Hi, we want a small indoor camera quadcopter for schools and coding clubs. Pupils fly it from a phone over 2.4 GHz Wi-Fi or with a program they wrote themselves. It takes stills of what's ahead, and it has to hold its place and height over a classroom floor when nobody touches the controls. Plan on 500,000 a year.

It lives in a drawer and flies between desks, so ready to fly, with whatever keeps its blades off things, I want it inside 200 x 200 mm and 50 mm high, and under 100 g. It should stay up for 0.21 hours on a charge, call it twelve and a half minutes, at an average of 19 W from a single-cell 3.8 V lithium pack. A pupil must be able to change the pack in seconds and must not be able to push it home the wrong way round. Charging is through the Micro-USB leads the schools already own. Classrooms get up to 30 °C.

It will hit walls. A bump at 1 m/s, a slow walk, shouldn't let a blade touch anything. When a propeller or its protection does break, the teacher should be able to replace it at the desk without tools. And it lands on desks all day, so it mustn't scratch them. The rest is up to you.

## Design

**What 0.21 hours at 19 W asks for**

19 W for 0.21 h is 4.0 Wh, or 1,050 mAh at 3.8 V. I take a cased 1,100 mAh pack, 62 x 25 x 9.5 mm and 25 g. The mean current is 19 / 3.8 = 5 A.

I aim for 88 g in all, so each rotor lifts 0.22 N in hover. The hard cases are hot motors in a 30 °C room, hands pushing the pack in, and the wall: 88 g at 1 m/s carries 44 mJ.

**Rotor diameter against motor heat**

Two rotors side by side, with 5.5 mm between their tips and a guard outside each, take about twice the diameter plus 18 mm. The 200 mm limit would thus allow 91 mm propellers. For the same lift, though, torque grows in proportion to diameter. 91 mm would ask 20 % more torque than 76 mm, and so about 43 % more heat in the winding of a direct-drive motor. I choose 76 mm, with the shafts 87 mm apart across the body and 81.5 mm along it.

At 0.22 N the air passes the disc at 4.4 m/s, which is 0.96 W ideally. Blades this small waste about half, so the shaft needs 1.9 W. At an estimated 15,000 rpm that is 1.2 mN m.

The motor is a brushed coreless type, 8.5 x 20 mm with a 1 mm shaft. It runs free at 50,000 rpm on 3.7 V, which gives 0.7 mN m per ampere. Hover takes 1.7 to 2 A. Firmware limits each motor to 3.5 A, or 2.4 mN m; stalled warm without that limit it gives about 3.5. Two bronze sleeves with centres 14 mm apart carry the shaft, which sees little more than the lift and the propeller's imbalance.

Brushless motors would last longer, but each needs six transistors where this one needs one. The price is that hover sits at nearly three times the motor's best-efficiency torque of 0.44 mN m. A warm winding loses an estimated 2.3 to 3.2 W. At about 18 K/W, a bare can reaches 71 to 88 °C in a 30 °C room.

**A body wrapped round the pack**

Laid across, a 62 mm pack would stand far out under the rotors. Laid along the body it fits a skin 34.6 mm wide, and its middle lies 1 mm from the centre of the rotors. The board lies flat below it; upright beside it, the board would widen the body.

The pack slides in from the tail onto three contact blades. Two ribs at the nose take the hand's push, so the contacts don't. The pack's long lower edges are bevelled by 1.5 mm and pass fillets in the bay's corners. Upside down, its square edges stop at the mouth. End for end, the grip ridge under the case meets the floor's rear bar. A sprung tongue drops behind a bump on top, for an estimated 13 N of pull.

**One frame, four sockets**

Full throttle puts about 0.31 N on a motor, only 13 N mm at the arm's root 42 mm away. Bumps and falls size the arm, not lift. A single upright plate would bend flatwise when a guard is pushed sideways. So each arm is two plates, at 45 and 27 degrees, which meet at the motor's socket and take that push as tension and compression. Tapering windows lighten them.

Body walls, arms and sockets are one PC-ABS moulding, with no joint to work loose. Plain ABS softens just above the hottest bare can; PC-ABS leaves more room. The windows are cut along the body or across it, whatever the plate's angle, so four slides form all of them and the walls' openings as well.

Each can is pressed in between six narrow crush ribs, 8.4 mm across their tips, down to a ledge. The ribs make up for the draft that opens the bore.

Above the socket 12 mm of each hot can would be within reach of fingers. A collar with twelve upright ribs keeps them off the metal. The ribs stand out 1.6 mm, at most 2.6 mm apart, and the rotor's wash reaches the can between them. The collar is pressed on from above until its lip meets the can's face, and it ends 0.5 mm above the guard's clip. Seen from above, its lip and its lower ring don't overlap, so two mould halves form it without slides. Four collars weigh 1 g.

**Guards that stay out of the middle**

A full ring round each rotor fails between neighbours. In the 5.5 mm there, two rings 2.1 mm wide would leave 0.65 mm for each blade. So each guard is an arc of 137 degrees on the outer side, 3.2 mm from the tips. It clips round the socket and hooks behind two lugs. It is nylon (PA6), which bends and comes back.

**Seeing the floor, and cooling the part that sees**

Air pressure changes by only 12 Pa per metre, so a draught would upset a barometer alone. An infrared sender and receiver, 14.5 mm apart in the belly, measure height, and a flow camera between them watches for drift. A black sleeve round each lens stops stray light inside the body.

The 1 W vision processor presses through a soft pad on a 0.4 mm aluminium plate, which lies open to the air behind seven slots in the belly. The pack fills the middle of the body, so the two antennas sit outside on the flanks.

**Tools for half a million**

At this volume every plastic piece is injection moulded, and the heat plate and the radio's shield are stamped in progressive dies. The guards alone are two million a year. The shapes follow from that: drafted walls, spokes and rings hollow from below, and clips formed by simple slides. The propellers are PA6 like the guards; the top shell, the belly cover, the motors' collars and the button are PC-ABS, the light guide clear PC, and the feet and sleeves TPE. The soft pad and the barometer's foam are die cut.

**Leads, assembly and service**

Each motor's two 0.6 mm leads run in a 0.8 mm channel under the long strut, where ribs pinch them, and end on pads under the board. The antennas' coaxial leads pass slots that are open to the rim. The nose camera has a flexible circuit.

Motors go in from above and feet from below, then the light guide and camera. With the frame belly up come the button, the antennas and the tested board, which two pins locate. Then the plugs are pressed on, the motor leads soldered, and the heat plate and belly cover screwed down. The top shell snaps on. Collars, propellers, guards and pack follow.

Pack, guards and propellers are made to come off by hand. A motor means opening the belly and soldering.

**Check against the brief**

- Size: met, 174.4 x 169.6 x 41.0 mm over guards and hubs, against 200 x 200 x 50 mm. The wider ring makes it about 194 x 190 mm, and the bars must stay under 50 mm high.
- Mass: met as drawn, at a calculated 88 g of the 100 g allowed, to be confirmed on a scale.
- 0.21 h at 19 W: missed over most of the estimated range, to be tested. The pack holds 4.18 Wh, which is 0.22 h at 19 W. Four motors at 1.9 W on the shaft and 2.3 to 3.2 W of loss, with about 2 W for the electronics, draw 19 to 22 W, and at 22 W it flies only 0.19 h. So the four motors must draw no more than 17 W in hover, whatever the changes below add in mass, which makes 17 + 2 = 19 W. Whether motors of this size can do that, and whether the pack gives 4.0 of its 4.18 Wh before lift runs short, is still to be shown.
- Single-cell 3.8 V pack: met. Wrong way round: met, it stops at or near the mouth, as it would need 0.6 mm or more of extra height and the frame's bar over the bay, 20 mm in, leaves 0.3 mm. Quick change: to be tested with the tail's bar on.
- Micro-USB: not met yet. The socket's mouth lies about 1.5 mm inside the wall's outer face, and a plug's grip stops at the 8 x 3 mm opening. So the wall must be cut away round the opening to let the grip in, and the schools' own leads must confirm it. A socket moved out instead would catch on the wall's rim as the board goes in.
- 30 °C rooms: to be tested with the collars on; bare cans reach up to 88 °C, and with collars perhaps 112 °C until the thriftier motors are found.
- Bump at 1 m/s: missed. The ring gives an estimated 1.2 mm/N, so 3.2 mm is used up at 2.7 N and 4.3 mJ. That is 0.3 m/s on the middle of one guard. A flat wall met by two, where the gap is 3.6 mm or more, allows about 0.5 m/s. A stiffer ring or a wider gap costs mass or span. The span has room: at 96 g, the most that the rotors lift at 3.5 V, the bump carries 48 mJ and takes √(2 x 1.2 x 48) = 10.7 mm. So the ring must move out by 10 mm, to about 194 mm across, on spokes no softer than now; the gap of 13.2 mm then allows for a guard half as soft again, and a bump at 1 m/s must confirm it. Its push of up to 10.7 / 1.2 = 8.9 N has still to be worked through clip, spokes and arm.
- Propellers and guards without tools: both push on; the pull-off forces are to be tested.
- Stills, Wi-Fi and holding position: equipped for, to be tested, the stills with the nose's bar on. Pupils' own programs: not shown yet, the firmware must take their commands over the same Wi-Fi.
- Desks: soft soles, to be tested.

The weakest spot is lift. Full throttle gives an estimated 1.43 times the weight on a full pack, but only 1.1 times at 3.5 V. The brushes wear, and how many hours they last in hover must be tested on the thriftier motor; if the buyer finds that too few, its leads need plugs in place of solder. The collars' ribs cover nearly a third of the metal that the wash cools. If that part gave off no heat, the hottest can would reach 30 + 3.2 x 18 / 0.7 = 112 °C, close to where PC-ABS softens. A motor that hovers on 4.25 W loses 4.25 - 1.9 = 2.35 W, which makes 90 °C. So the can's heat must be measured with them on. With a propeller off, the can's face is bare, so the motor must cool before its propeller is changed. The guards meet flat walls first, but about 60 mm stands open at the nose and at the tail, and 32 mm at each side, where a chair leg can reach a blade. A bar from guard to guard, which comes off by hand as they do, must close each opening. At the nose, bar and rings must keep out of the camera's picture, and at the tail the bar must let a hand draw the pack; both arches must fit in the 50 mm of height. At the wider ring a 4:3 picture, 82.6 degrees across its corners, is about 74 mm wide and reaches 47 mm above the desk. So the front rings must end farther apart, and the nose's bar has 3 mm for its thickness; if that is too weak, the camera needs a narrower view. A hard fall on the tail can shift the pack: 13 N hold its 25 g only up to 13 / 0.025 = 520 m/s², so the tail's bar must soften the blow to less, or the tongue's tooth must hold harder. The pin assignments of the vision processor and the time-of-flight chip must be checked against their data sheets before boards are ordered.

**Blades still within reach**

The wider ring, the bars, the thriftier motors and the larger opening for the charging plug are not yet in the model that follows. All four hold up its release. Still to be worked out are a ring and spokes that give no more than 13.2² / (2 x 48) = 1.8 mm/N at the wider span, the bars' shape and their hold on the rings, and a motor that hovers on 17 / 4 = 4.25 W. Together they must stay light: at 3.5 V the rotors lift only 96 g, which leaves 96 - 88 = 8 g. Using all of it would leave nothing to steer or climb with, so the new motor must also lift more at that voltage.

design.py (build123d, millimetres) builds the pieces and their assembly, and ends with product, the parts list, where each made piece names the folder of its shop programs. Its other words: bodies: what moves as one, the first standing still; joins: how the copies of a body hold; joints: a tree, each at 0 in the pose drawn; stops: copies that meet at the end of a range; followers: pushed along until they touch; cables: drawn only; order: each copy with the way it comes from, and how far; show: about six seconds of the product at work; yearly: how many are made in a year; spec: the ratings, loads, sizes and flows of such a product; drives: what moves each axis; balances: it walks, flies, swims or balances. Part 1 of 2:

FILE: design.py
"""Palm-sized camera quadcopter: a moulded truss frame, four coreless motors, one board and a slide-in battery."""
from functools import cache
from math import atan2, cos, degrees, hypot, radians, sin, tan

from build123d import *


WALL = 0.9
DRAFT = 1.0
FIT = 0.1  # play between mouldings
LEAD_IN = 0.3
SIDES = (1, -1)
ON_BASE = (Align.CENTER, Align.CENTER, Align.MIN)
HANGING = (Align.CENTER, Align.CENTER, Align.MAX)

# Rotors: side in x, side in y, angle of the blades. The first and third turn clockwise.
MOTOR_X, MOTOR_Y = 43.5, 40.75
ROTORS = [(1, -1, 38), (-1, -1, -52), (-1, 1, 37), (1, 1, -40)]
MOTOR_D, MOTOR_L, MOTOR_TOP = 8.5, 20, 32.8
SHAFT_D, SHAFT_OUT = 1.0, 5
MOTOR_SEAT = MOTOR_TOP - MOTOR_L

# Skin of the body. Levels: height, half width, nose, tail.
RIM_Z, PARTING_Z = 12.4, 15
CHINE = [(RIM_Z, 17.05, -38.35, 29.8), (PARTING_Z, 17.3, -38.5, 29.9)]
FLANK_LEVELS = (PARTING_Z, 17.5, 20, 22.5, 25, 27, 28.5, 29.8, 30.8, 31.7, 32.5)
FLANK_ROLL = [(-0.9, -3.6, 5), (0.5, 9.5, 6), (-0.4, -7, 8)]  # side, nose and tail above the parting: even lean, roll toward the crown, and its power
FLANK = [(z, *[size + lean * t + roll * t ** power for size, (lean, roll, power) in zip(CHINE[1][1:], FLANK_ROLL)])
         for z in FLANK_LEVELS for t in [(z - PARTING_Z) / (FLANK_LEVELS[-1] - PARTING_Z)]]
ROOM = [(11.4, 16.05, -37.35, 28.8), (26, 15.35, -36.9, 28.5), (29.8, 14.1, -36.0, 28.0)]
NOSE_R, NOSE_SHARE, FACET_LENGTH, CORNER_R = 37, 0.74, 6.4, 5
TAIL_LENGTH, TAIL_TAPER, TAIL_R = 13.5, 1.5, 40
CROWN_Y, CROWN_Z, CROWN_ACROSS_R, CROWN_ALONG_R, SHOULDER_R = 4, 32, 100, 340, 2.5
CROWN_HALF, CROWN_SPAN, CREASE_X = 22, 16, 13.2  # a bevel at 45 degrees runs along each shoulder, outside the crease
FRONT_SEAM_Z, WAIST_SEAM_Z, REAR_SEAM_Z, LOBE_Z, BROW_Z = 26.5, 29.4, 27.2, 22.2, 24.4
SEAM = [(-33.4, LOBE_Z), (-31.2, FRONT_SEAM_Z), (-12, FRONT_SEAM_Z), (-10.8, WAIST_SEAM_Z - 1), (6, WAIST_SEAM_Z), (11, WAIST_SEAM_Z), (14, REAR_SEAM_Z)]
BROW_HALF, LOBE_HALF = 9.9, 11.6
SHELL_NOTCH = (23.4, 7.6, 10.2)  # depth line, half width there, half width at the tail
FINGER_NOTCH = (26.8, 7.5, 10.2)
TAIL_Y = CHINE[1][3]

# Arms, drawn at the rear left. Strut: root in plan, angle, length to the socket, and its window as (along, height).
INNER_STRUT = dict(root=(15.5, 9.1), angle=45, start=-1.5, length=36, window=[(5, 17.3), (8.7, 22.7), (33, 16), (33, 14.2)])
OUTER_STRUT = dict(root=(15.2, 28.8), angle=27.3, start=-0.6, length=24.3, window=[(4.8, 17.6), (7.2, 21.8), (22.5, 15.9), (22.5, 14.3)])
FRONT_ARM = [(INNER_STRUT, 2.8, 28.1), (OUTER_STRUT, 1.8, 25.8)]
REAR_ARM = [(INNER_STRUT, 2.8, 29.2), (OUTER_STRUT, 2.6, 26.9)]
STRUT_ROOT_Z, STRUT_TIP_Z, STRUT_TIP_TOP = 14.6, 10.8, 18.3
WINDOW_R, CHANNEL_W = 0.6, 0.8
CHANNEL = [(-1.5, 8), (-1.5, 16.3), (2, 16.3), (36, 12.5), (41.5, 12.5), (41.5, 8)]
PINCHES, PINCH_W = (10, 26), 0.5  # where ribs narrow the channel and grip the leads
TAIL_GROOVE = [(3, 8), (3, 15.6), (22.5, 12.2), (22.5, 8)]
SOCKET_D, SOCKET_BOTTOM, SOCKET_TOP, SOCKET_DRAFT = 10.8, 9.2, 20.5, 1.5
SOCKET_BORE, FOOT_BORE, BORE_DRAFT = MOTOR_D - 0.04, 7.2, 0.75
CRUSH_BORE = MOTOR_D - 0.1  # over the tips of the crush ribs
LUG_R, LUG_TOP, LUG_ANGLE, LUG_BACK = 5.8, 18.8, 26, 2.1  # a lug on each side hooks the guard: it runs from that angle to its back, so far outward of the motor's axis
LUG_HEEL, LUG_RAKE = 4.7, 40  # from so far aside of the axis its back leans the way that the clip's arm swings, so that the window drops over it

# Nose and flanks
LENS_Z, BEZEL_D, BEZEL_FACE_D, BEZEL_Y, LENS_MOUTH_D = 18.9, 7.6, 6.6, -39.7, 5.2
LAMP_X, LAMP_Z, LAMP_W, LAMP_H = 7.3, 20.2, 1.2, 2.8
FLANK_WINDOW_W, FLANK_WINDOW_H, FLANK_WINDOW_Z = 9, 7.4, 23.4
USB_OPENING = (8, 3)  # Micro-USB B
BUTTON_W, BUTTON_H, BUTTON_L = 8, 2, 2
BUTTON_WALL, BUTTON_PLAY, HOOD_L = 1, 0.2, 2.9
FLANGE_W, FLANGE_LOW, FLANGE_HIGH, FLANGE_RAMP = BUTTON_W + 2.4, -1.2, 2.3, 0.55
SWITCH_TRAVEL, SWITCH_W, SWITCH_H = 0.25, 3.5, 1.35
BUTTON_TRAVEL = BUTTON_PLAY + SWITCH_TRAVEL
ANTENNA_Y, ANTENNA_L, ANTENNA_H, ANTENNA_T, ANTENNA_X, ANTENNA_LEAN = -21.4, 13.8, 10, 1.3, 17.55, 4
COAX_Y, COAX_D, COAX_BEND_R = -21.2, 0.8, 2.5

BATTERY_L, BATTERY_W, BATTERY_H = 62, 25, 9.5
BATTERY_EDGE, BATTERY_KEY = 0.4, 1.5  # its edges are broken, the two long lower ones by more, as a key
BUMP_W, BUMP_H, BUMP_FRONT, BUMP_CREST, BUMP_REAR = 5, 1, 17, 19, 21  # on top of the battery, for the detent
BUMP_ANGLE = 55  # of the face that holds
BAY_HALF = BATTERY_W / 2 + 0.2
FLOOR_Z, FLOOR_TOP = 16.2, 17.4
DECK_Z = FLOOR_TOP + BATTERY_H + 0.3
BATTERY_Y = TAIL_Y - BATTERY_L / 2
BATTERY_FRONT = TAIL_Y - BATTERY_L
DECK_BAR_Y, DECK_BAR_W = 8.7, 3.2
WAIST_Y = DECK_BAR_Y - DECK_BAR_W / 2
RAIL_IN, RAIL_OUT, WAIST_RAIL_OUT = 9.6, 13.3, 14.2
RAILS = [(BATTERY_FRONT, -10.8), (11.2, 27.5)]  # these and the waist's rails break off only under the deck bars
RAIL_RAMP, RAIL_DROP = 1.6, 0.6  # at each end that the battery meets
FLOOR_BARS = [(-15.5, -12.5), (23.5, 27.5)]
KEYS = [(RAILS[1][0] + 0.2, 17.2, 2.4), (25.6, TAIL_Y - 0.2, 0)]  # fillets in the bay's lower corners: from, to, and the ramp behind
KEY_X, KEY_H = BAY_HALF + FIT, BATTERY_KEY - 0.3
RIB = 1.1
GUIDES, GUIDE_T, GUIDE_LAND, GUIDE_RAMP = (-26, -11.7, 17.6), 1.6, 0.4, 0.8  # ribs beside the battery
TIE_X, TIE_T = 14.2, 3.3  # the rear guide's broad foot
STOP_X = 10.8  # two ribs behind the nose stop the battery
TONGUE_W, TONGUE_TIP_W, TONGUE_TIP, DETENT_DEPTH = 12, 6, 22.9, 0.8
TONGUE_Z = FLOOR_TOP + BATTERY_H + BUMP_H + FIT
HOOKS = [(-18, 15.0), (22.6, 14.0)]  # place along the body and edge of the frame's ledge
HOOK_W, HOOK_Z, BARB, CATCH_ANGLE = 5, 19.5, 0.5, 20

# Belly
BELLY = [(12.8, 15.87, -37.2, 28.65), (11.8, 15.75, -36.85, 28.5), (10.8, 15.4, -35.9, 28.1), (9.4, 14.7, -33.5, 27.0), (7.8, 13.5, -29.6, 24.6)]
BELLY_TOP, BELLY_Z, KEEL_HALF, STEP_HALF, STEP_Z = BELLY[0][0], 8, 11.1, 12.3, 9.5
BELLY_WALL = 1.1
BELLY_NOTCH = 1.6  # how much wider than the frame's finger notch
WING = [(STEP_Z, 16.3, -26.8, -10.4), (BELLY_TOP - 0.05, 18.8, -27.1, -11.2), (14, 18.7, -27, -11.3)]  # a wing under each antenna. Levels: height, half width, front, rear
WING_ROOT_X, WING_TAPER = 13.5, 1.2  # its rear end runs out into the side, by so much along for each mm across
LAP_X, LAP_Z = CHINE[1][1] + FIT, RIM_Z - FIT  # its edge laps over the frame's rim
COVER_SCREWS = [(s * x, y) for x, y in ((12.5, -30.5), (13.5, 17.6)) for s in SIDES]
SCREW = dict(d=1.4, length=5, head_d=2.7, head_h=1.16, pilot=1.1, clear=1.6)
SHORT_SCREW = dict(d=1.2, length=3.5, head_d=2.3, head_h=1, pilot=1, clear=1.4)
COUNTERBORE_D, BOSS_D = 2.9, 3
SCREW_SEAT_Z, BOSS_Z = 11.4, BELLY_TOP
VENT_PITCH, VENT_W, VENT_HALF, VENT_FRONT, VENT_REAR, GROOVE_DEPTH = 3.1, 1.6, 10.4, -28.2, 3, 0.5
SENSOR_Y, SENSOR_X, SENSOR_D, OVAL_L, OVAL_W, OVAL_DEPTH = 11.6, 7.25, 6, 21.4, 6.9, 0.2
FLOW_MOUTH_D, FLOW_EYE_D, SENSOR_PAD_Z = 4.8, 2.2, 9.4

# Board
BOARD_Z, BOARD_T = BOSS_Z, 0.8
BOARD_TOP = BOARD_Z + BOARD_T
BOARD_HALF, BOARD_FRONT, BOARD_REAR, BOARD_CORNER_R = 14.2, -35.4, 25, 0.8
BOARD_NOSE_CUT = 4  # its front corners follow the nose's facets
BOARD_TAB_HALF, BOARD_TAB_Y = 14.7, 5  # it widens under the charging socket and the switch
BOARD_TAIL_HALF, BOARD_TAIL_Y = 11.6, 15.6  # it narrows past the cover's rear bosses
FLEX_NOTCH, COAX_NOTCH, LEAD_NOTCH = (3.6, -33), (13.2, -24, -19.6), (12.4, 9.6)  # every lead passes its edge to the underside: half width, and how far along
NOSE_SCREWS, REAR_COVER_SCREWS = COVER_SCREWS[:2], COVER_SCREWS[2:]  # the cover's front screws clamp the board's nose too
SPREADER_SCREWS = [(s * 12.2, -14) for s in SIDES]
TAIL_SCREWS = [(s * 9.3, 22.4) for s in SIDES]
BOARD_SCREWS = NOSE_SCREWS + SPREADER_SCREWS + TAIL_SCREWS
BOARD_HOLES = [(at, SCREW["clear"]) for at in NOSE_SCREWS] + [(at, SHORT_SCREW["clear"]) for at in SPREADER_SCREWS + TAIL_SCREWS]
PILOT_D, PILOT_L, PILOT_HOLE, PILOT_SHIFT, PILOT_WEB = 1.1, 2.4, 1.3, 2.6, 1.6  # two pins of the frame locate board and spreader
PILOTS = [(x, y - PILOT_SHIFT) for x, y in SPREADER_SCREWS]

# Nose camera and lamp, behind the nose
CAMERA_W, CAMERA_DEPTH, CAMERA_BARREL_D, CAMERA_BARREL_L = 8, 3.2, 4.6, 2.5
CAMERA_FACE_Y, LAMP_Y, LAMP_PITCH = -36.6, -34.35, 1.1
KEEPER_X, KEEPER_W, KEEPER_Z = 3.1, 10.2, 18.6

# On top of the board
PORT_Z = BOARD_TOP + 1.3  # height of the charging port and the button
USB_AT, SWITCH_REACH, BUTTON_FLANGE_X = (12.3, 0), 2.1, -15.75
SWITCH_AT = (BUTTON_FLANGE_X + BUTTON_WALL + BUTTON_PLAY + SWITCH_REACH, 0)
CONNECTOR_AT, BLADE_PITCH = (5, BATTERY_FRONT + 1.7), 2.5
CONTACT_T, CONTACT_L, CONTACT_H = 0.5, 2.6, 4.5
SLOT_MOUTH, SLOT_FUNNEL = 1.9, 1.7  # the battery's slots narrow from their mouths to the sprung contacts
BAROMETER_AT, BAROMETER_H, FOAM_W, FOAM_T = (-5.5, 21.5), 0.95, 4, 1.5

# Under the board
CAMERA_SOCKET_AT, PLUG_GRIP = (-6.7, -31), 0.02
COAX_PLUG_H, COAX_PLUG_L, COAX_AXIS_H = 1.9, 3, 1.35  # U.FL-LP(V), the low plug for this lead
COAX_SOCKET_X, COAX_SOCKET_Y = 9.3, COAX_Y - COAX_BEND_R + COAX_PLUG_L
COAX_Z = BOARD_Z - COAX_AXIS_H + 2 * COAX_BEND_R  # where the lead passes the wall
LEAD_D, LEAD_PAD_X, LEAD_PAD_Y, LEAD_PAD_L, LEAD_PAD_W = 0.6, 10.55, (5.9, 7.5), 2.7, 1.1  # each motor's minus and plus
PROCESSOR_AT, PROCESSOR_W, PROCESSOR_H = (0, -9.5), 9, 1.3
PAD_W, PAD_T, PAD_SQUEEZE, PAD_CORNER_R = 8, 1, 0.25, 0.8
FLOW_CAMERA_H = BOARD_Z - SENSOR_PAD_Z - 0.3
LENS_DOME_D, LENS_DOME_H, SLEEVE_Z = 4.5, 3.8, 8.4
SHIELD_AT, SHIELD_L, SHIELD_W, SHIELD_H, SHIELD_T = (0, -22.3), 13, 11.4, 1.5, 0.2
SHIELD_VENTS, SHIELD_VENT_D, SHIELD_GAP, SHIELD_RELIEF = [(-3.5, 0), (3.5, 0)], 1.5, 2, 0.3
SPREADER_HALF, SPREADER_FRONT, SPREADER_REAR, SPREADER_R = 10.8, -28.4, 3.4, 1
SPREADER_T = 0.4
SPREADER_Z = BOARD_Z - PROCESSOR_H - (PAD_T - PAD_SQUEEZE) - SPREADER_T
EAR_W, EAR_ROOT_X, EAR_WEB_X, EAR_TIP_X, EAR_RELIEF = 6, 8.9, 9.7, 14, 0.8
EAR_Y = SPREADER_SCREWS[0][1] - PILOT_SHIFT / 2

# Guard, round its motor's axis with +x outward
GUARD_ANGLE = 37  # the front pair's inner tips just reach the edge of the nose camera's field
RING_R, RING_CENTRE, RING_W, RING_Z, RING_H, RING_SPAN, RING_TILT = 44.1, -1.8, 2.1, 33.5, 3.3, 137, 3
SPOKE_ANGLE, SPOKE_Z, SPOKE_KNEE, SPOKE_BEND_R, SPOKE_RISE = 39.5, 11.2, 12.1, 11, 39.5
SPOKE_W, SPOKE_TOP_W, SPOKE_H, GROOVE_W, GROOVE_H = 2.2, 1.9, 3.5, 0.7, 1.6
SPOKE_END_H = 2.6  # beyond the brace each spoke tapers to this at the ring, so that its back keeps clear of the blades' tips
ROOT_W, ROOT_L = 4, 2.4  # each spoke flares into the clip
SPOKE_REACH = RING_R + RING_CENTRE * cos(radians(SPOKE_ANGLE)) + RING_W / 2 - 0.25
BRACE_R, BRACE_W, BRACE_Z, BRACE_H, NODE_D, NODE_SHIFT = 18.4, 1.3, 13, 3.3, 3.6, 0.6
CLIP_BORE, CLIP_D, CLIP_Z, CLIP_TOP, CLIP_SPAN = SOCKET_D - 0.2, 13, 11, 21.3, 232
LIP_L, LIP_T, LIP_ANGLE = 2.8, 1.1, 138

# Propeller, above the motor's face. Rows: leading edge, trailing edge, pitch angle, thickness.
HUB_Z, HUB_D, STEM_D, STEM_TOP, HUB_TOP = 0.8, 4, 3.2, 3, 8.2
HUB_GRIP, HUB_BORE = SHAFT_D - 0.05, SHAFT_D + 0.04  # three flats grip the shaft and give into the bore between them; the shaft's end stops the hub
BLADE_Z, BLADE_CAMBER, BLADE_EDGE = 4.5, 0.04, 0.45
BLADE_ROOT, BLADE_STEP = 1, 3.75  # the rows stand at even steps from the root
BLADE = [(1.3, 1.3, 22, 1.2), (2.6, 3.8, 25, 1.1), (3.2, 5.9, 24, 1.0), (3.3, 6.2, 21, 1.0), (3.2, 5.7, 17.5, 0.9), (2.9, 4.8, 15, 0.9),
         (2.6, 3.9, 13, 0.8), (2.4, 3.1, 11, 0.8), (2.2, 2.6, 10, 0.8), (2.1, 2.2, 9, 0.7), (2.0, 1.9, 8, 0.7)]  # the pitch, 34, asks the least torque in hover
PROP_D, TIP_HALF, TIP_R = 76, 1.4, 1
MARK_RADII = (3.7, 4.7)

# Foot
FOOT_TOP_D, FOOT_SOLE_D, FOOT_FLAT = 9.6, 7.5, 3.1
FOOT_SPIGOT_H, FOOT_ROOM_D, FOOT_SOLE_T, FOOT_SQUEEZE = 2.8, 5.4, 1.6, 0.2

# Collar round the motor's can, from the motor's face down to just above the guard's clip
COLLAR_L, COLLAR_D, COLLAR_RIBS = MOTOR_TOP - CLIP_TOP - 0.5, 12, 12
COLLAR_SPLIT_D, COLLAR_LIP_BORE, COLLAR_LIP_H = 10.4, 6.6, 0.6  # the mould halves meet at the split


# ---------------------------------------------------------------- shared forms
def plan(half, nose, tail):
    """The body's outline from above: a bowed nose, a facet at each front corner and a tapering tail."""
    x = NOSE_SHARE * half
    right = [(x, nose + x * x / (2 * NOSE_R)), (half, nose + FACET_LENGTH), (half, tail - TAIL_LENGTH), (half - TAIL_TAPER, tail)]
    left = [(-a, b) for a, b in reversed(right)]
    with BuildSketch() as outline:
        with BuildLine():
            Polyline(*right, *left)
            ThreePointArc(left[-1], (0, nose), right[0])
        make_face()
        fillet(outline.vertices().sort_by(Axis.Y)[:4], CORNER_R)
        fillet([v for v in outline.vertices() if abs(v.Y - tail + TAIL_LENGTH) < 0.01], TAIL_R)
    return outline.face()


def hull(levels, ruled=False):
    return Solid.make_loft([(Pos(0, 0, z) * plan(*sizes)).outer_wire() for z, *sizes in levels], ruled)


def inset(levels, wall):
    """The levels of a surface that lies one wall inside."""
    out = []
    for k, (z, *sizes) in enumerate(levels):
        below, above = levels[max(k - 1, 0)], levels[min(k + 1, len(levels) - 1)]
        steps = [wall * hypot(1, (b - a) / (above[0] - below[0])) for a, b in zip(below[1:], above[1:])]
        out.append((z, sizes[0] - steps[0], sizes[1] + steps[1], sizes[2] - steps[2]))
    return out


def arched(section):
    """A section across the body, carried along the crown's arc from nose to tail."""
    pivot = Axis((0, CROWN_Y, CROWN_Z - CROWN_ALONG_R), (1, 0, 0))
    with BuildPart() as arch:
        revolve(Plane.XZ.offset(-CROWN_Y) * section, pivot, CROWN_SPAN)
    return arch.part.rotate(pivot, -CROWN_SPAN / 2)


@cache
def crown(wall=0.0):
    """All that lies under the shell's doubly curved top."""
    half, top = CROWN_HALF, CROWN_Z - wall
    with BuildSketch() as section:
        with BuildLine():
            edge = top - half ** 2 / (2 * CROWN_ACROSS_R)
            ThreePointArc((-half, edge), (0, top), (half, edge))
            Polyline((half, edge), (half, 0), (-half, 0), (-half, edge))
        make_face()
    return arched(section.face())


def bevels(wall=0.0):
    """All that lies under the shoulders' two bevels."""
    ridge = CROWN_Z - CREASE_X ** 2 / (2 * CROWN_ACROSS_R) + CREASE_X - hypot(wall, wall)
    with BuildSketch() as section:
        Polygon((CROWN_HALF, 0), (CROWN_HALF, ridge - CROWN_HALF), (0, ridge), (-CROWN_HALF, ridge - CROWN_HALF), (-CROWN_HALF, 0), align=None)
    return arched(section.face())


@cache
def below_seam(lift=0.0):
    """All that lies under the seam between frame and shell."""
    reach = 60
    with BuildPart() as below:
        with BuildSketch(Plane.YZ):
            Polygon((-reach, 0), (reach, 0), (reach, REAR_SEAM_Z + lift), *[(y, z + lift) for y, z in reversed(SEAM)], (-reach, LOBE_Z + lift), align=None)
        extrude(amount=reach, both=True)
        with BuildSketch(Plane.XZ.offset(-SEAM[0][0] + 1)):
            Polygon((-LOBE_HALF, LOBE_Z - 1), (LOBE_HALF, LOBE_Z - 1), (LOBE_HALF, LOBE_Z + lift), (BROW_HALF, BROW_Z + lift), (-BROW_HALF, BROW_Z + lift), (-LOBE_HALF, LOBE_Z + lift), align=None)
        extrude(amount=reach + SEAM[0][0] - 1)
    return below.part


def tail_notch(notch, low, high, grow=0.0, taper=0.0):
    """A finger notch in the tail, as a cutter between two heights."""
    y, inner, outer = notch
    beyond = outer + (outer - inner) * 4 / (TAIL_Y - y)
    with BuildPart() as cutter:
        for z, more in ((low, grow), (high, grow + (high - low) * tan(radians(taper)))):
            with BuildSketch(Plane.XY.offset(z)) as outline:
                side = [(inner + more * 0.6, y - more), (beyond + more * 1.3, TAIL_Y + 4)]
                Polygon(*side, *[(-a, b) for a, b in reversed(side)], align=None)
                fillet(outline.vertices().sort_by(Axis.Y)[:2], 1.5)
        loft()
    return cutter.part


def turned(points):
    with BuildPart() as part:
        with BuildSketch(Plane.XZ):
            Polygon(*points, align=None)
        revolve(axis=Axis.Z)
    return part.part


def both_sides(shape):
    return [shape, shape.mirror(Plane.YZ)]


def four_corners(shape):
    return both_sides(shape) + both_sides(shape.mirror(Plane.XZ))


def along(strut, s, z=0.0):
    """A point on the middle plane of a strut of the rear left arm."""
    angle = radians(strut["angle"])
    return Vector(strut["root"][0] + s * cos(angle), strut["root"][1] + s * sin(angle), z)


def strut_plane(strut):
    way = along(strut, 1) - along(strut, 0)
    return Plane(along(strut, 0), x_dir=way, z_dir=(way.Y, -way.X, 0))


# ---------------------------------------------------------------- frame
def strut_bar(strut, outline, side):
    """A bar along a strut, from its outline in side view (along, height) and one side of its drafted section (half width, height)."""
    way = strut_plane(strut).x_dir
    with BuildPart() as bar:
        with BuildSketch(strut_plane(strut)):
            Polygon(*outline, align=None)
        extrude(amount=3, both=True)
        with BuildSketch(Plane(along(strut, -5), x_dir=(-way.Y, way.X, 0), z_dir=way)):
            Polygon(*side, *[(-a, b) for a, b in reversed(side)], align=None)
        extrude(amount=50, mode=Mode.INTERSECT)
    return bar.part


def strut_plate(strut, thick, top):
    """One upright plate of an arm, drafted both ways from the parting."""
    start, end = strut["start"], strut["length"]
    outline = [(start, STRUT_ROOT_Z), (2, STRUT_ROOT_Z), (end, STRUT_TIP_Z), (end + 2.6, STRUT_TIP_Z), (end + 2.6, STRUT_TIP_TOP), (end, STRUT_TIP_TOP), (start + 1.8, top), (start, top)]
    return strut_bar(strut, outline, [(thick / 2 - abs(z - PARTING_Z) * tan(radians(DRAFT)), z) for z in (0, PARTING_Z, 2 * PARTING_Z)])


def strut_window(strut, way, through=2.5, out=2.5):
    """A strut's window, as a cutter along the way that its slide draws."""
    with BuildSketch() as window:
        Polygon(*reversed(strut["window"]), align=None)
        fillet(window.vertices(), WINDOW_R)
    face = strut_plane(strut) * window.face()
    return Solid.extrude(Pos(Vector(way) * -through) * face, Vector(way) * (through + out))


def strut_groove(strut, outline, width):
    return strut_bar(strut, outline[::-1], [(width / 2 + (STRUT_TIP_Z - z) * tan(radians(0.7)), z) for z in (0, 20)])


@cache
def channels():
    """The leads' channels under the long struts, which run on through both walls; the grooves under the tail struts; the slots for the antennas' leads."""
    with BuildPart() as slots:
        with BuildSketch(Plane.XY.offset(COAX_Z + 0.6)):
            with Locations((16.5, COAX_Y)):
                Rectangle(3, COAX_D + 2 * FIT)
        extrude(amount=-6, taper=-DRAFT)
    with BuildPart() as channel:
        add(strut_groove(INNER_STRUT, CHANNEL, CHANNEL_W))
        for s in PINCHES:  # each rib rises out of the cheek, as the leads' lead-in
            mouth = STRUT_ROOT_Z + (STRUT_TIP_Z - STRUT_ROOT_Z) * (s - 2) / (INNER_STRUT["length"] - 2)
            with Locations(*[along(INNER_STRUT, s, mouth) + strut_plane(INNER_STRUT).z_dir * side * (PINCH_W / 2 + 0.5) for side in SIDES]):
                add(turned([(0, 0), (0.3, 0), (0.5, 2 * LEAD_IN), (0.53, 3), (0, 3)]), mode=Mode.SUBTRACT)
    return [*four_corners(channel.part), *both_sides(strut_groove(OUTER_STRUT, TAIL_GROOVE, CHANNEL_W - 0.2)), *both_sides(slots.part)]


def lug_plan(play=0.0, reach=8.0):
    """Where a lug lies, on the +y side of a motor's axis with +x outward; with play, the guard's window for it."""
    angle, back, inner, outer = radians(LUG_ANGLE) - 2 * play / SOCKET_D, LUG_BACK - play, MOTOR_D / 2, CLIP_D / 2 + 0.3
    with BuildSketch() as outline:
        Polygon((back, reach), (back, inner * 0.85), *[(r * cos(angle), r * sin(angle)) for r in (inner, outer)], (outer * cos(angle), reach), align=None)
    return outline.sketch


def arm(struts):
    """An arm at the rear left: two struts, the motor socket and the two lugs for the guard."""
    lean = tan(radians(SOCKET_DRAFT))
    with BuildPart() as socket:
        with BuildSketch(Plane.XZ):
            r = SOCKET_D / 2
            Polygon((0, SOCKET_BOTTOM), (r - 0.4, SOCKET_BOTTOM), (r - lean * (PARTING_Z - CLIP_Z), CLIP_Z), (r, PARTING_Z), (r - lean * (SOCKET_TOP - PARTING_Z), SOCKET_TOP), (0, SOCKET_TOP), align=None)
        revolve(axis=Axis.Z)
        with BuildSketch(Plane.XY.offset(PARTING_Z).rotated((0, 0, GUARD_ANGLE))):
            add(lug_plan())
            Circle(LUG_R, mode=Mode.INTERSECT)
            with Locations(Location((LUG_BACK, LUG_HEEL), -LUG_RAKE)):
                Rectangle(1, 2, align=(Align.MAX, Align.MIN), mode=Mode.SUBTRACT)
            mirror(about=Plane.XZ)
        extrude(amount=LUG_TOP - PARTING_Z, dir=(0, 0, 1), taper=DRAFT)
    with BuildPart() as rib:  # crush ribs with straight tips grip the can where the draft opens the bore
        for z, tip, width in ((MOTOR_SEAT, CRUSH_BORE / 2, 0.1), (SOCKET_TOP - 1, CRUSH_BORE / 2, 0.1), (SOCKET_TOP - LEAD_IN, MOTOR_D / 2 + 0.15, 0.08)):
            with BuildSketch(Plane.XY.offset(z)):
                Polygon((tip, width / 2), (tip, -width / 2), (tip + 0.4, -width / 2 - 0.2), (tip + 0.4, width / 2 + 0.2), align=None)
        loft(ruled=True)
    with BuildPart() as bores:
        with BuildSketch(Plane.XZ):
            r, f = SOCKET_BORE / 2, FOOT_BORE / 2
            Polygon((0, SOCKET_BOTTOM), (f + LEAD_IN, SOCKET_BOTTOM), (f, SOCKET_BOTTOM + LEAD_IN), (f - 0.1, MOTOR_SEAT), (r, MOTOR_SEAT),
                    (r + tan(radians(BORE_DRAFT)) * (SOCKET_TOP - MOTOR_SEAT), SOCKET_TOP - LEAD_IN), (r + LEAD_IN, SOCKET_TOP), (0, SOCKET_TOP), align=None)
        revolve(axis=Axis.Z)
        with PolarLocations(0, 6):
            add(rib.part, mode=Mode.SUBTRACT)
    with BuildPart() as truss:
        for (strut, thick, top), way in zip(struts, ((1, 0, 0), (0, 1, 0))):
            add(strut_plate(strut, thick, top) - strut_window(strut, way))
        with Locations((MOTOR_X, MOTOR_Y)):
            add(socket.part)
            add(bores.part, mode=Mode.SUBTRACT)
    return truss.part


def floor_plan(grow=0.0):
    """The battery's floor: three rails a side, two cross bars and the tops of the screw bosses."""
    with BuildSketch() as floor:
        for front, rear in RAILS:
            with Locations(*[(s * (RAIL_IN + RAIL_OUT) / 2, (front + rear) / 2) for s in SIDES]):
                Rectangle(RAIL_OUT - RAIL_IN + 2 * grow, rear - front + 2 * grow)
        with Locations(*[(s * (RAIL_IN - grow + WAIST_RAIL_OUT) / 2, 0) for s in SIDES]):  # the right one keeps the button's flange at the wall
            Rectangle(WAIST_RAIL_OUT - RAIL_IN + grow, 2 * WAIST_Y)
        with Locations((0, RAILS[1][1])):  # the sill
            Rectangle(2 * KEY_X, TAIL_Y - 0.5 - RAILS[1][1], align=(Align.CENTER, Align.MIN))
        for front, rear in FLOOR_BARS:
            with Locations((0, (front + rear) / 2)):
                Rectangle(2 * (RAIL_OUT + grow), rear - front + 2 * grow)
        with Locations(*REAR_COVER_SCREWS, *BOARD_SCREWS):
            Circle(BOSS_D / 2 + grow)
    return floor.sketch


def guide(levels):
    """A rib beside the battery, ramped on the side that the battery comes from. Levels: height, inner edge, front and rear face."""
    with BuildPart() as rib:
        for z, x, front, rear in levels:
            with BuildSketch(Plane.XY.offset(z)):
                Polygon((x, front), (x + 6, front), (x + 6, rear), (x + GUIDE_RAMP, rear), (x, front + GUIDE_LAND), align=None)
        loft()
    return both_sides(rib.part)


def key(front, rear, ramp):
    """A fillet in the bay's lower corner, which passes only a bevelled edge: upside down, the battery stops at the mouth."""
    foot = BATTERY_W / 2 - BATTERY_KEY + 3 * FIT
    with BuildPart() as fill:
        with BuildSketch(Plane.XZ.offset(-front)):
            Polygon((foot - 0.3, FLOOR_TOP - 0.3), (KEY_X, FLOOR_TOP - 0.3), (KEY_X, FLOOR_TOP + KEY_H), (foot + KEY_H, FLOOR_TOP + KEY_H), align=None)
        extrude(amount=rear + ramp - front, dir=(0, 1, 0))
        if ramp:
            with BuildSketch(Plane.YZ):
                Polygon((rear + ramp, FLOOR_TOP - 0.1), (rear + ramp, FLOOR_TOP + KEY_H), (rear, FLOOR_TOP + KEY_H), align=None)
            extrude(amount=RAIL_OUT + 1, mode=Mode.SUBTRACT)
    return both_sides(fill.part)


def tongue():
    """It reaches back over the battery's bump and drops a tooth behind it; about 13 N draw the battery out."""
    root, low, slope = DECK_BAR_Y + DECK_BAR_W / 2 - 0.5, TONGUE_Z - FIT - DETENT_DEPTH, tan(radians(BUMP_ANGLE))
    face = [(BUMP_REAR + FIT / 2 - (z - FLOOR_TOP - BATTERY_H) / slope, z) for z in (TONGUE_Z, low)]
    with BuildPart() as spring:
        with BuildSketch(Plane.YZ):
            Polygon((root, TONGUE_Z), *face, (face[1][0] + 0.4, low), (TONGUE_TIP, TONGUE_Z), (TONGUE_TIP, WAIST_SEAM_Z), (root, WAIST_SEAM_Z), align=None)
        extrude(amount=TONGUE_W / 2, both=True)
        with BuildSketch():
            Polygon((TONGUE_W / 2, root), (TONGUE_TIP_W / 2, TONGUE_TIP), (-TONGUE_TIP_W / 2, TONGUE_TIP), (-TONGUE_W / 2, root), align=None)
        extrude(amount=CROWN_Z, mode=Mode.INTERSECT)
    return spring.part


@cache
def fittings():
    """What stands inside the frame's walls."""
    with BuildPart() as inside:
        extrude(Pos(0, 0, FLOOR_Z) * floor_plan(), FLOOR_TOP - FLOOR_Z, dir=(0, 0, 1))
        for y in (RAILS[0][1], WAIST_Y):
            with BuildSketch(Plane.YZ):
                Polygon((y - RAIL_RAMP, FLOOR_TOP), (y, FLOOR_TOP - RAIL_DROP), (y, FLOOR_TOP), align=None)
            extrude(amount=BATTERY_W / 2, both=True, mode=Mode.SUBTRACT)
        for places, z in ((REAR_COVER_SCREWS, BOSS_Z), (BOARD_SCREWS, BOARD_TOP)):
            with Locations(*[(x, y, z) for x, y in places]):
                Cone(BOSS_D / 2 - 0.1, BOSS_D / 2 - 0.02, FLOOR_Z - z, align=ON_BASE)
        # The board's pointed pilots, each on a web of its boss
        with BuildSketch(Plane.XY.offset(FLOOR_Z)):
            with Locations(*[(x, y + PILOT_SHIFT / 2) for x, y in PILOTS]):
                SlotCenterToCenter(PILOT_SHIFT, PILOT_WEB, rotation=90)
        extrude(amount=BOARD_TOP - FLOOR_Z, taper=DRAFT)
        with Locations(*[(x, y, BOARD_TOP) for x, y in PILOTS]):
            add(turned([(0, 0), (0, -PILOT_L), (PILOT_D / 2 - LEAD_IN, -PILOT_L), (PILOT_D / 2, 2 * LEAD_IN - PILOT_L), (PILOT_D / 2, 0)]))
        # Five ribs a side guide the battery and tie the rails to the walls; two of them hang from the deck bars.
        for y, flare in zip(GUIDES, (0.15, 0.15, -0.15)):  # the rear pair stands on its bosses, and draws upward
            add(guide([(z, x, y - t / 2, y + t / 2) for z, x, t in ((FLOOR_Z - 0.6, BAY_HALF - 0.06, GUIDE_T - flare), (30, BAY_HALF + 0.3, GUIDE_T + flare))]))
        for s in SIDES:
            add(guide([(z, x, *sorted((s * y, s * (y + GUIDE_T)))) for z, x, y in ((FLOOR_Z + 0.2, BAY_HALF + 0.25, WAIST_Y - 0.12), (DECK_Z + 0.2, BAY_HALF, WAIST_Y))]))
            for z, x, thick in ((FLOOR_Z - 0.6, TIE_X - 0.02, TIE_T - 0.1), (30, TIE_X + 0.15, TIE_T + 0.2)):
                with BuildSketch(Plane.XY.offset(z)):
                    with Locations((s * (x + 3), GUIDES[-1])):
                        Rectangle(6, thick)
            loft()
        # The battery's stops take the hand's push, which the contacts could not bear.
        for s in SIDES:
            for z, back, thick in ((FLOOR_Z - 0.6, BATTERY_FRONT + 0.02, RIB), (30, BATTERY_FRONT - 0.15, RIB + 0.3)):
                with BuildSketch(Plane.XY.offset(z)):
                    with Locations((s * STOP_X, back - 3)):
                        Rectangle(thick, 6)
            loft()
        # Ledges for the shell's hooks
        for y, x in HOOKS:
            with BuildSketch(Plane.XY.offset(HOOK_Z)):
                with Locations(*[(s * (x + 1.5), y) for s in SIDES]):
                    Rectangle(3, HOOK_W + 0.6)
            extrude(amount=10, taper=-0.6)
        # Two bars over the battery tie the long struts' roots; the rear one carries the detent's tongue.
        with Locations(*[(0, s * DECK_BAR_Y, DECK_Z) for s in SIDES]):
            Box(34, DECK_BAR_W, 3, align=ON_BASE)
        # A seat behind the nose stops the camera, and two cheeks clock it.
        with BuildSketch(Plane.XY.offset(BROW_Z + 0.5)):
            with Locations((0, CAMERA_FACE_Y - 1.5)):
                Rectangle(CAMERA_W - 1.4, 3)
        extrude(amount=PARTING_Z - BROW_Z, taper=0.7)
        for s in SIDES:
            with BuildSketch(Plane.XY.offset(PARTING_Z + 0.5)):
                with Locations((s * (CAMERA_W / 2 + 0.25 + RIB / 2), CAMERA_FACE_Y)):
                    Rectangle(RIB, 4)
            extrude(amount=10, taper=-0.6)
        add(tail_notch(FINGER_NOTCH, 10, FLOOR_TOP, grow=1.3, taper=1.5))
    return inside.part


def nose_openings(out=2.0):
    """The lens's stepped bore and the lamp's slot."""
    with BuildPart() as holes:
        with BuildSketch(Plane.XY.offset(LENS_Z)):
            Polygon((0, BEZEL_Y - out), (LENS_MOUTH_D / 2, BEZEL_Y - out), (LENS_MOUTH_D / 2, BEZEL_Y), (CAMERA_BARREL_D / 2 - 0.02, BEZEL_Y + 0.6), (CAMERA_BARREL_D / 2 - 0.02, CAMERA_FACE_Y), (0, CAMERA_FACE_Y), align=None)
        revolve(axis=Axis((0, 0, LENS_Z), (0, 1, 0)))
        with BuildSketch(Plane.XZ.offset(35.8)):
            with Locations((LAMP_X, LAMP_Z)):
                Rectangle(LAMP_W, LAMP_H)
        extrude(amount=-BEZEL_Y - 35.8 + out)
    return holes.part


def flank_openings(side, out=4.0):
    """The window that shows the battery, and under it the charging port (left) or the button's notch (right), which is open to the rim."""
    with BuildPart() as holes:
        with BuildSketch(Plane.YZ.offset(side * (WAIST_RAIL_OUT + 0.2))):
            with Locations((0, FLANK_WINDOW_Z)):
                RectangleRounded(FLANK_WINDOW_W, FLANK_WINDOW_H, 0.8)
            if side > 0:
                with Locations((0, PORT_Z + 0.2)):
                    RectangleRounded(*USB_OPENING, 0.6)
            else:
                with Locations((0, PORT_Z + BUTTON_H / 2 + FIT)):
                    RectangleRounded(BUTTON_W + 2 * FIT, 5, 0.6, align=(Align.CENTER, Align.MAX))
        extrude(amount=side * out)
    return holes.part


def bay_mouth(grow=0.0):
    with BuildPart() as mouth:
        with BuildSketch(Plane.XZ.offset(-27)):
            side = [(BAY_HALF + grow, FLOOR_TOP - 4 * grow), (BAY_HALF + 0.2 + grow, 30)]
            Polygon(*side, *[(-a, b) for a, b in reversed(side)], align=None)
        extrude(amount=-5)
    return mouth.part


ANTENNA_PLACE = Location((ANTENNA_X, ANTENNA_Y, PARTING_Z), (0, -ANTENNA_LEAN, 0))


@cache
def make_frame():
    with BuildPart() as frame:
        add(hull(FLANK) & below_seam())
        add(hull(CHINE, ruled=True))
        with BuildSketch(Plane.XZ.offset(37.5)):
            with Locations((0, LENS_Z)):
                Circle(BEZEL_D / 2)
        with BuildSketch(Plane.XZ.offset(-BEZEL_Y)):
            with Locations((0, LENS_Z)):
                Circle(BEZEL_FACE_D / 2)
        loft()
        add([*both_sides(arm(REAR_ARM)), *both_sides(arm(FRONT_ARM).mirror(Plane.XZ))])
        # A flat pad on each flank takes an antenna.
        with BuildSketch(Plane.XZ.offset(-ANTENNA_Y)):
            high = ANTENNA_H + 0.4
            Polygon((15, PARTING_Z), (ANTENNA_X, PARTING_Z), (ANTENNA_X - high * tan(radians(ANTENNA_LEAN)), PARTING_Z + high), (15, PARTING_Z + high), align=None)
            mirror(about=Plane.YZ)
        extrude(amount=ANTENNA_L / 2, both=True)
        add(hull(ROOM, ruled=True) - fittings(), mode=Mode.SUBTRACT)
        add(tongue())
        # The bay's mouth, and the finger notch under it
        add(bay_mouth(), mode=Mode.SUBTRACT)
        add(tail_notch(FINGER_NOTCH, 10, FLOOR_TOP + 1, grow=0.2, taper=-1.5), mode=Mode.SUBTRACT)
        add([fill for sizes in KEYS for fill in key(*sizes)])
        add([nose_openings(), flank_openings(1), flank_openings(-1), *channels()], mode=Mode.SUBTRACT)
        # The screws' holes are blind, so that no tip can reach the battery.
        for screw, places in ((SCREW, SCREWS), (SHORT_SCREW, SHORT_SCREWS)):
            with Locations(*[place.position for place in places]):
                Cone(screw["pilot"] / 2 + 0.05, screw["pilot"] / 2 - 0.02, screw["length"] + 0.3, align=ON_BASE, mode=Mode.SUBTRACT)
    return frame.part


# ---------------------------------------------------------------- covers
def hook(y, x):
    """One of the shell's hooks, for a ledge whose edge is at x; its catch is nearly square: it takes 4 to 16 N to lift the tail."""
    back, face, seam = x - FIT - WALL, x - FIT, FRONT_SEAM_Z if y < 0 else REAR_SEAM_Z
    with BuildPart() as leg:
        with BuildSketch(Plane.XZ.offset(-y)):
            Polygon((back, HOOK_Z - 1.7), (face - 0.2, HOOK_Z - 1.7), (face + BARB, HOOK_Z - 0.6), (face + BARB, HOOK_Z - BARB * tan(radians(CATCH_ANGLE))), (face, HOOK_Z), (face, seam),
                    (face + 2, seam), (face + 2, CROWN_Z), (back - 0.15, CROWN_Z), align=None)
        extrude(amount=HOOK_W / 2, both=True)
        add(canopy(WALL / 2), mode=Mode.INTERSECT)
    return leg.part


def keeper():
    """A tab of the shell comes down behind the nose camera and the light guide and keeps them in their seats."""
    with BuildPart() as tab:
        for z, width, thick in ((KEEPER_Z, KEEPER_W, WALL + 0.03), (CROWN_Z, KEEPER_W + 1, WALL + 0.3)):
            with BuildSketch(Plane.XY.offset(z)):
                with Locations((KEEPER_X, (CAMERA_FACE_Y + CAMERA_DEPTH + BATTERY_FRONT) / 2 - 0.03)):
                    Rectangle(width, thick)
        loft()
        add(canopy(WALL / 2), mode=Mode.INTERSECT)
    return tab.part


@cache
def canopy(wall=0.0):
    """The flanks closed by the crown, blended into it and bevelled, or what lies one wall inside."""
    with BuildPart() as form:
        add(hull(inset(FLANK, wall)) & crown(wall))
        fillet(form.faces().sort_by(Axis.Z)[-1].edges(), SHOULDER_R - wall)
        add(bevels(wall), mode=Mode.INTERSECT)
    return form.part


@cache
def make_top_shell():
    with BuildPart() as shell:
        add(canopy())
        add(canopy(WALL), mode=Mode.SUBTRACT)
        add(below_seam(), mode=Mode.SUBTRACT)
        add(tail_notch(SHELL_NOTCH, 26, 33, taper=2), mode=Mode.SUBTRACT)
        for y, x in HOOKS:
            add(both_sides(hook(y, x)))
        add(keeper())
    return shell.part


@cache
def tray(wall=0.0):
    """The belly's outer form, or what lies one wall inside it: a shallow dish with a keel along its middle."""
    with BuildPart() as form:
        add(hull(inset(BELLY, wall)))
        with BuildSketch(Plane.XZ):
            side = [(KEEL_HALF - wall * 0.5, BELLY_Z + wall), (STEP_HALF - wall * 0.5, STEP_Z + wall), (20, STEP_Z + wall), (20, 20)]
            Polygon(*side, *[(-a, b) for a, b in reversed(side)], align=None)
        extrude(amount=45, both=True, mode=Mode.INTERSECT)
    return form.part


def wings(levels):
    """A pair of wings on the belly cover, or the room in them."""
    with BuildPart() as wing:
        for z, half, front, rear in levels:
            with BuildSketch(Plane.XY.offset(z)):
                Polygon((WING_ROOT_X, front), (half, front), (half, rear), (WING_ROOT_X, rear + WING_TAPER * (half - WING_ROOT_X)), align=None)
        loft(ruled=True)
    return both_sides(wing.part)


def wing_rooms(wall=BELLY_WALL):
    """The antennas' leads turn in them."""
    (low, low_half, front, rear), (high, high_half, *_) = WING[:2]
    lean = (high_half - low_half) / (high - low)
    return wings([(z, low_half + lean * (min(z, LAP_Z) - low) - wall * hypot(1, lean), front + wall, rear - wall - 1) for z in (low + wall, LAP_Z, high + 0.2)])


def rim_room(grow=0.0):
    """What the wings leave free for the frame's rim; each lap ends square."""
    half, (_, tip, front, rear) = LAP_X + grow, WING[1]
    with BuildPart() as room:
        with BuildSketch(Plane.XY.offset(LAP_Z - grow / 3)):
            side = [(half, front - 0.5), (half, rear - grow), (tip + 1, rear - grow), (tip + 1, rear + WING_TAPER * (tip - WING_ROOT_X) + 0.3)]
            Polygon(*side, *[(-a, b) for a, b in reversed(side)], align=None)
        extrude(amount=5)
    return room.part


def vent_plan():
    """Seven slots between six ribs."""
    with BuildSketch() as vents:
        with Locations((0, (VENT_FRONT + SENSOR_Y) / 2)):
            Rectangle(2 * VENT_HALF, SENSOR_Y - VENT_FRONT)
            fillet(vents.vertices().group_by(Axis.Y)[0], 1.8)
        with GridLocations(VENT_PITCH, 0, 6, 1):
            Rectangle(VENT_PITCH - VENT_W, 80, mode=Mode.SUBTRACT)
        with Locations((0, SENSOR_Y)):
            SlotOverall(OVAL_L + 0.8, OVAL_W + 0.8, mode=Mode.SUBTRACT)
    return vents.sketch


@cache
def belly_openings():
    """Vents, sensor windows and screw holes: all that the belly's outer mould half forms."""
    with BuildPart() as cuts:
        extrude(vent_plan(), SENSOR_PAD_Z + 0.6, dir=(0, 0, 1))
        with Locations((0, VENT_REAR + 10, BELLY_Z + GROOVE_DEPTH)):
            Box(30, 20, 5, align=ON_BASE, mode=Mode.SUBTRACT)
        with BuildSketch():
            with Locations((0, SENSOR_Y)):
                SlotOverall(OVAL_L, OVAL_W)
        extrude(amount=BELLY_Z + OVAL_DEPTH)
        with Locations(*[(s * SENSOR_X, SENSOR_Y) for s in SIDES]):
            Cylinder(SENSOR_D / 2, SENSOR_PAD_Z, align=ON_BASE)
        with Locations((0, SENSOR_Y, BELLY_Z + OVAL_DEPTH)):
            Cone(FLOW_MOUTH_D / 2, FLOW_EYE_D / 2, 0.9, align=ON_BASE)
            Cylinder(FLOW_EYE_D / 2, SENSOR_PAD_Z - BELLY_Z - OVAL_DEPTH, align=ON_BASE)
        with Locations(*COVER_SCREWS):
            Cylinder(COUNTERBORE_D / 2, SCREW_SEAT_Z, align=ON_BASE)
            Cylinder(SCREW["clear"] / 2, BOSS_Z, align=ON_BASE)
    return cuts.part


@cache
def belly_fittings():
    """Screw bosses, the pad behind the sensor row and the wall of the finger notch."""
    with BuildPart() as inside:
        with Locations(*[(x, y, BELLY_Z) for x, y in COVER_SCREWS]):
            Cone(COUNTERBORE_D / 2 + WALL + 0.1, COUNTERBORE_D / 2 + WALL, BOSS_Z - BELLY_Z, align=ON_BASE)
        with Locations((0, (VENT_REAR + SENSOR_Y + 4.5) / 2, BELLY_Z)):
            Box(2 * STEP_HALF, SENSOR_Y + 4.5 - VENT_REAR, SENSOR_PAD_Z - BELLY_Z, align=ON_BASE)
        add(tail_notch(FINGER_NOTCH, BELLY_Z, 14, grow=BELLY_NOTCH + BELLY_WALL + 0.2, taper=-DRAFT))
    return inside.part


@cache
def make_belly_cover():
    with BuildPart() as cover:
        add(wings(WING))
        add(rim_room(), mode=Mode.SUBTRACT)
        add(tray())
        # A tab closes the button's notch.
        with BuildSketch(Plane.XZ):
            inner, outer, top = BELLY[0][1], CHINE[0][1], PORT_Z - BUTTON_H / 2 - FIT
            Polygon((0.6 - inner, RIM_Z - 1), (0.6 - inner, BELLY_TOP), (-inner, BELLY_TOP), (-inner, top), (-outer, top), (-outer, RIM_Z), align=None)
        extrude(amount=BUTTON_W / 2, both=True)
        add(tray(BELLY_WALL) - belly_fittings(), mode=Mode.SUBTRACT)
        add(wing_rooms(), mode=Mode.SUBTRACT)
        add(tail_notch(FINGER_NOTCH, 7, 14, grow=BELLY_NOTCH, taper=-DRAFT), mode=Mode.SUBTRACT)
        add(belly_openings(), mode=Mode.SUBTRACT)
    return cover.part


# ---------------------------------------------------------------- guard, propeller and foot
def spoke_line(reach, lift=0.0):
    """A spoke's underside in the XZ plane: level, round a knee, and straight up to the ring."""
    knee = SPOKE_KNEE + SPOKE_BEND_R * tan(radians(SPOKE_RISE / 2))
    with BuildLine(Plane.XZ) as line:
        FilletPolyline((CLIP_BORE / 2 - 1, SPOKE_Z + lift), (knee, SPOKE_Z + lift), (reach, SPOKE_Z + lift + (reach - knee) * tan(radians(SPOKE_RISE))), radius=SPOKE_BEND_R)
    return line.wire()


def spoke_bar(low, high, width, top_width, reach):
    with BuildPart() as bar:
        with BuildSketch(Plane.YZ.offset(CLIP_BORE / 2 - 1)):
            Polygon((-width / 2, SPOKE_Z + low), (width / 2, SPOKE_Z + low), (top_width / 2, SPOKE_Z + high), (-top_width / 2, SPOKE_Z + high), align=None)
        sweep(path=spoke_line(reach))
    return bar.part


def arc_bar(points, span, rounded=0.0):
    """A section (radius, height) turned through an angle, evenly about +x; its upper corners may be rounded."""
    with BuildPart() as bar:
        with BuildSketch(Plane.XZ.rotated((0, 0, -span / 2))) as section:
            Polygon(*points, align=None)
            if rounded:
                fillet(section.vertices().sort_by(Axis.Y)[-2:], rounded)
        revolve(axis=Axis.Z, revolution_arc=span)
    return bar.part


def ring_bar(points, span, rounded=0.0):
    """An upright section (radius, height) carried along the ring, which climbs a little toward its middle."""
    with BuildPart() as bar:
        for k in range(-6, 7):
            angle = span * k / 12
            origin = (RING_CENTRE, 0, (RING_CENTRE + RING_R * cos(radians(angle))) * tan(radians(RING_TILT)))
            with BuildSketch(Plane(origin, x_dir=(cos(radians(angle)), sin(radians(angle)), 0), z_dir=(sin(radians(angle)), -cos(radians(angle)), 0))) as section:
                Polygon(*points, align=None)
                if rounded:
                    fillet(section.sketch_local.vertices().sort_by(Axis.Y)[-2:], rounded)
        loft()
    return bar.part


def trapezoid(r, z, width, top_width, height):
    return [(r - width / 2, z), (r + width / 2, z), (r + top_width / 2, z + height), (r - top_width / 2, z + height)]

@cache
def guard_grooves():
    """The ring and the spokes are hollow from below."""
    with BuildPart() as grooves:
        add(spoke_bar(-0.5, GROOVE_H, GROOVE_W + 0.1, GROOVE_W - 0.1, RING_R + 2))
        Cylinder(SPOKE_REACH - 0.9, RING_Z + 3, align=ON_BASE, mode=Mode.INTERSECT)
        Cylinder(CLIP_D / 2 + 0.3, RING_Z, align=ON_BASE, mode=Mode.SUBTRACT)
        with Locations((BRACE_R, 0)):  # a web on each side of the node's pocket
            Box(NODE_D - 0.4, NODE_D, RING_Z, align=ON_BASE, mode=Mode.SUBTRACT)
    with BuildPart() as hollows:
        add(ring_bar(trapezoid(RING_R, RING_Z - 0.3, GROOVE_W + 0.1, GROOVE_W - 0.1, GROOVE_H + 0.9), RING_SPAN - 2.4))
        with Locations(*[Rot(0, 0, s * SPOKE_ANGLE) * Pos(RING_R, 0, RING_Z) for s in SIDES]):
            Box(10, SPOKE_W + 1.2, 12, mode=Mode.SUBTRACT)
        add([grooves.part.rotate(Axis.Z, s * SPOKE_ANGLE) for s in SIDES])
        with Locations(*[Rot(0, 0, s * SPOKE_ANGLE) * Pos(BRACE_R, -s * NODE_SHIFT, BRACE_Z - 1.5) for s in SIDES]):
            Cone(NODE_D / 2 - 0.8, NODE_D / 2 - 0.9, BRACE_H + 0.3, align=ON_BASE)
    return hollows.part


def clip_bore(grow=0.0, top=CLIP_TOP + 1):
    """It tapers as the motor's socket does."""
    low, high = [CLIP_BORE / 2 + grow + (PARTING_Z - z) * tan(radians(SOCKET_DRAFT)) for z in (0, top)]
    return Solid.make_cone(low, high, top)


def lug_windows(reach=8.0):
    """A window in each arm of the clip; its square edge hooks behind the socket's lug, until a lip is lifted."""
    with BuildPart() as window:
        extrude(Pos(0, 0, PARTING_Z - FIT) * lug_plan(FIT, reach), LUG_TOP - PARTING_Z + 2 * FIT, dir=(0, 0, 1))
    return [window.part, window.part.mirror(Plane.XZ)]


@cache
def make_guard():
    back = [(r, (spoke_line(r) @ 1).Z + height / cos(radians(SPOKE_RISE))) for r, height in ((BRACE_R + NODE_D, SPOKE_H), (RING_R, SPOKE_END_H))]
    with BuildPart() as spoke:
        add(spoke_bar(0, SPOKE_H, SPOKE_W, SPOKE_TOP_W, RING_R + 4))
        with BuildSketch(Plane.XZ):
            Polygon(*back, (back[0][0], back[1][1]), align=None)
        extrude(amount=SPOKE_W, both=True, mode=Mode.SUBTRACT)
        for x, width in ((CLIP_BORE / 2, ROOT_W), (CLIP_BORE / 2 + ROOT_L, SPOKE_W - 0.1)):
            with BuildSketch(Plane.YZ.offset(x)):
                Polygon(*trapezoid(0, SPOKE_Z + 0.05, width, width - SPOKE_W + SPOKE_TOP_W, SPOKE_H - 0.1), align=None)
        loft()
        Cylinder(SPOKE_REACH, RING_Z + RING_H + 0.6, align=ON_BASE, mode=Mode.INTERSECT)
    with BuildPart() as node:  # the spoke swells where the brace meets it
        add(spoke_bar(0.05, SPOKE_H - 0.05, 2 * NODE_D, 2 * NODE_D, RING_R))
        with Locations((BRACE_R, -NODE_SHIFT, SPOKE_Z)):
            Cone(NODE_D / 2 + 0.1, NODE_D / 2 - 0.1, 8, align=ON_BASE, mode=Mode.INTERSECT)
    with BuildPart() as rib:
        add(spoke_bar(0.1, 2.2, BRACE_W, BRACE_W - 0.2, RING_R))
        Cylinder(BRACE_R + 0.3, BRACE_Z + BRACE_H - 0.2, align=ON_BASE, mode=Mode.INTERSECT)
    with BuildPart() as guard:
        add(ring_bar(trapezoid(RING_R, RING_Z, RING_W, RING_W - 0.2, RING_H), RING_SPAN, rounded=0.8))
        add([spoke.part.rotate(Axis.Z, s * SPOKE_ANGLE) for s in SIDES])
        add(arc_bar(trapezoid(BRACE_R, BRACE_Z, BRACE_W, BRACE_W - 0.2, BRACE_H), 2 * SPOKE_ANGLE, rounded=0.4))
        add([rib.part, node.part.rotate(Axis.Z, SPOKE_ANGLE), node.part.rotate(Axis.Z, SPOKE_ANGLE).mirror(Plane.XZ)])
        # The clip: two thirds of a sleeve, with a flared lip at each end as its lead-in
        add(arc_bar([(CLIP_BORE / 2 - 1, CLIP_Z), (CLIP_D / 2, CLIP_Z), (CLIP_D / 2 - 0.15, CLIP_TOP), (CLIP_BORE / 2 - 1, CLIP_TOP)], CLIP_SPAN, rounded=0.5))
        with BuildSketch(Plane.XY.offset(CLIP_Z + 0.1)):
            for s in SIDES:
                with Locations(Rot(0, 0, s * CLIP_SPAN / 2) * Pos((CLIP_BORE + CLIP_D) / 4, 0) * Rot(0, 0, s * (LIP_ANGLE - CLIP_SPAN / 2)) * Pos(LIP_L / 2 - LIP_T / 2, 0)):
                    SlotOverall(LIP_L, LIP_T)
        extrude(amount=CLIP_TOP - CLIP_Z - 0.5, taper=0.6)
        add([clip_bore(), guard_grooves(), *lug_windows()], mode=Mode.SUBTRACT)
    return guard.part


def mean_line(row, y):
    """Height of a blade's mean line; the leading edge lies toward -y, so the blade on +x turns clockwise."""
    lead, trail, angle, _ = row
    return BLADE_Z - y * tan(radians(angle)) + 4 * BLADE_CAMBER * (y + lead) * (trail - y) / (lead + trail)


def bow(start, middle, end):
    """A parabola through three points."""
    return Edge.make_bezier(start, Vector(middle) * 2 - (Vector(start) + Vector(end)) / 2, end)


@cache
def blade():
    with BuildPart() as wing:
        for k, row in enumerate(BLADE):
            lead, trail, _, thick = row
            spots = [(-lead, BLADE_EDGE), ((trail - lead) / 2, thick), (trail, BLADE_EDGE)]
            upper, lower = [[(y, mean_line(row, y) + s * t / 2) for y, t in spots] for s in SIDES]
            with BuildSketch(Plane.YZ.offset(BLADE_ROOT + k * BLADE_STEP)):
                with BuildLine():
                    add([bow(*upper), bow(*lower)])
                    Line(upper[2], lower[2])
                    Line(lower[0], upper[0])
                make_face()
        loft()
        with BuildSketch() as tip:
            side = [(0, -8), (PROP_D / 2 - 5, -8), (PROP_D / 2, -TIP_HALF)]
            Polygon(*side, *[(a, -b) for a, b in reversed(side)], align=None)
            fillet(tip.vertices().group_by(Axis.X)[-1], TIP_R)
        extrude(amount=HUB_TOP, mode=Mode.INTERSECT)
    return wing.part


@cache
def plain_propeller():
    with BuildPart() as propeller:
        with BuildSketch(Plane.XZ):
            with BuildLine():
                r, bore, deep = HUB_D / 2, HUB_BORE / 2, SHAFT_OUT
                Polyline((0, HUB_TOP), (0, deep), (bore, deep), (bore, HUB_Z + LEAD_IN), (bore + LEAD_IN, HUB_Z), (STEM_D / 2 - 0.1, HUB_Z), (STEM_D / 2, STEM_TOP), (r, STEM_TOP + 0.7), (r, HUB_TOP - r))
                RadiusArc((r, HUB_TOP - r), (0, HUB_TOP), -r)
            make_face()
        revolve(axis=Axis.Z)
        with Locations((0, 0, SHAFT_OUT + 0.1)):
            with PolarLocations(HUB_GRIP / 2 + 0.1, 3):
                Box(0.2, 0.6, SHAFT_OUT - HUB_Z - LEAD_IN, align=HANGING)
        add([blade(), blade().rotate(Axis.Z, 180)])
    return propeller.part
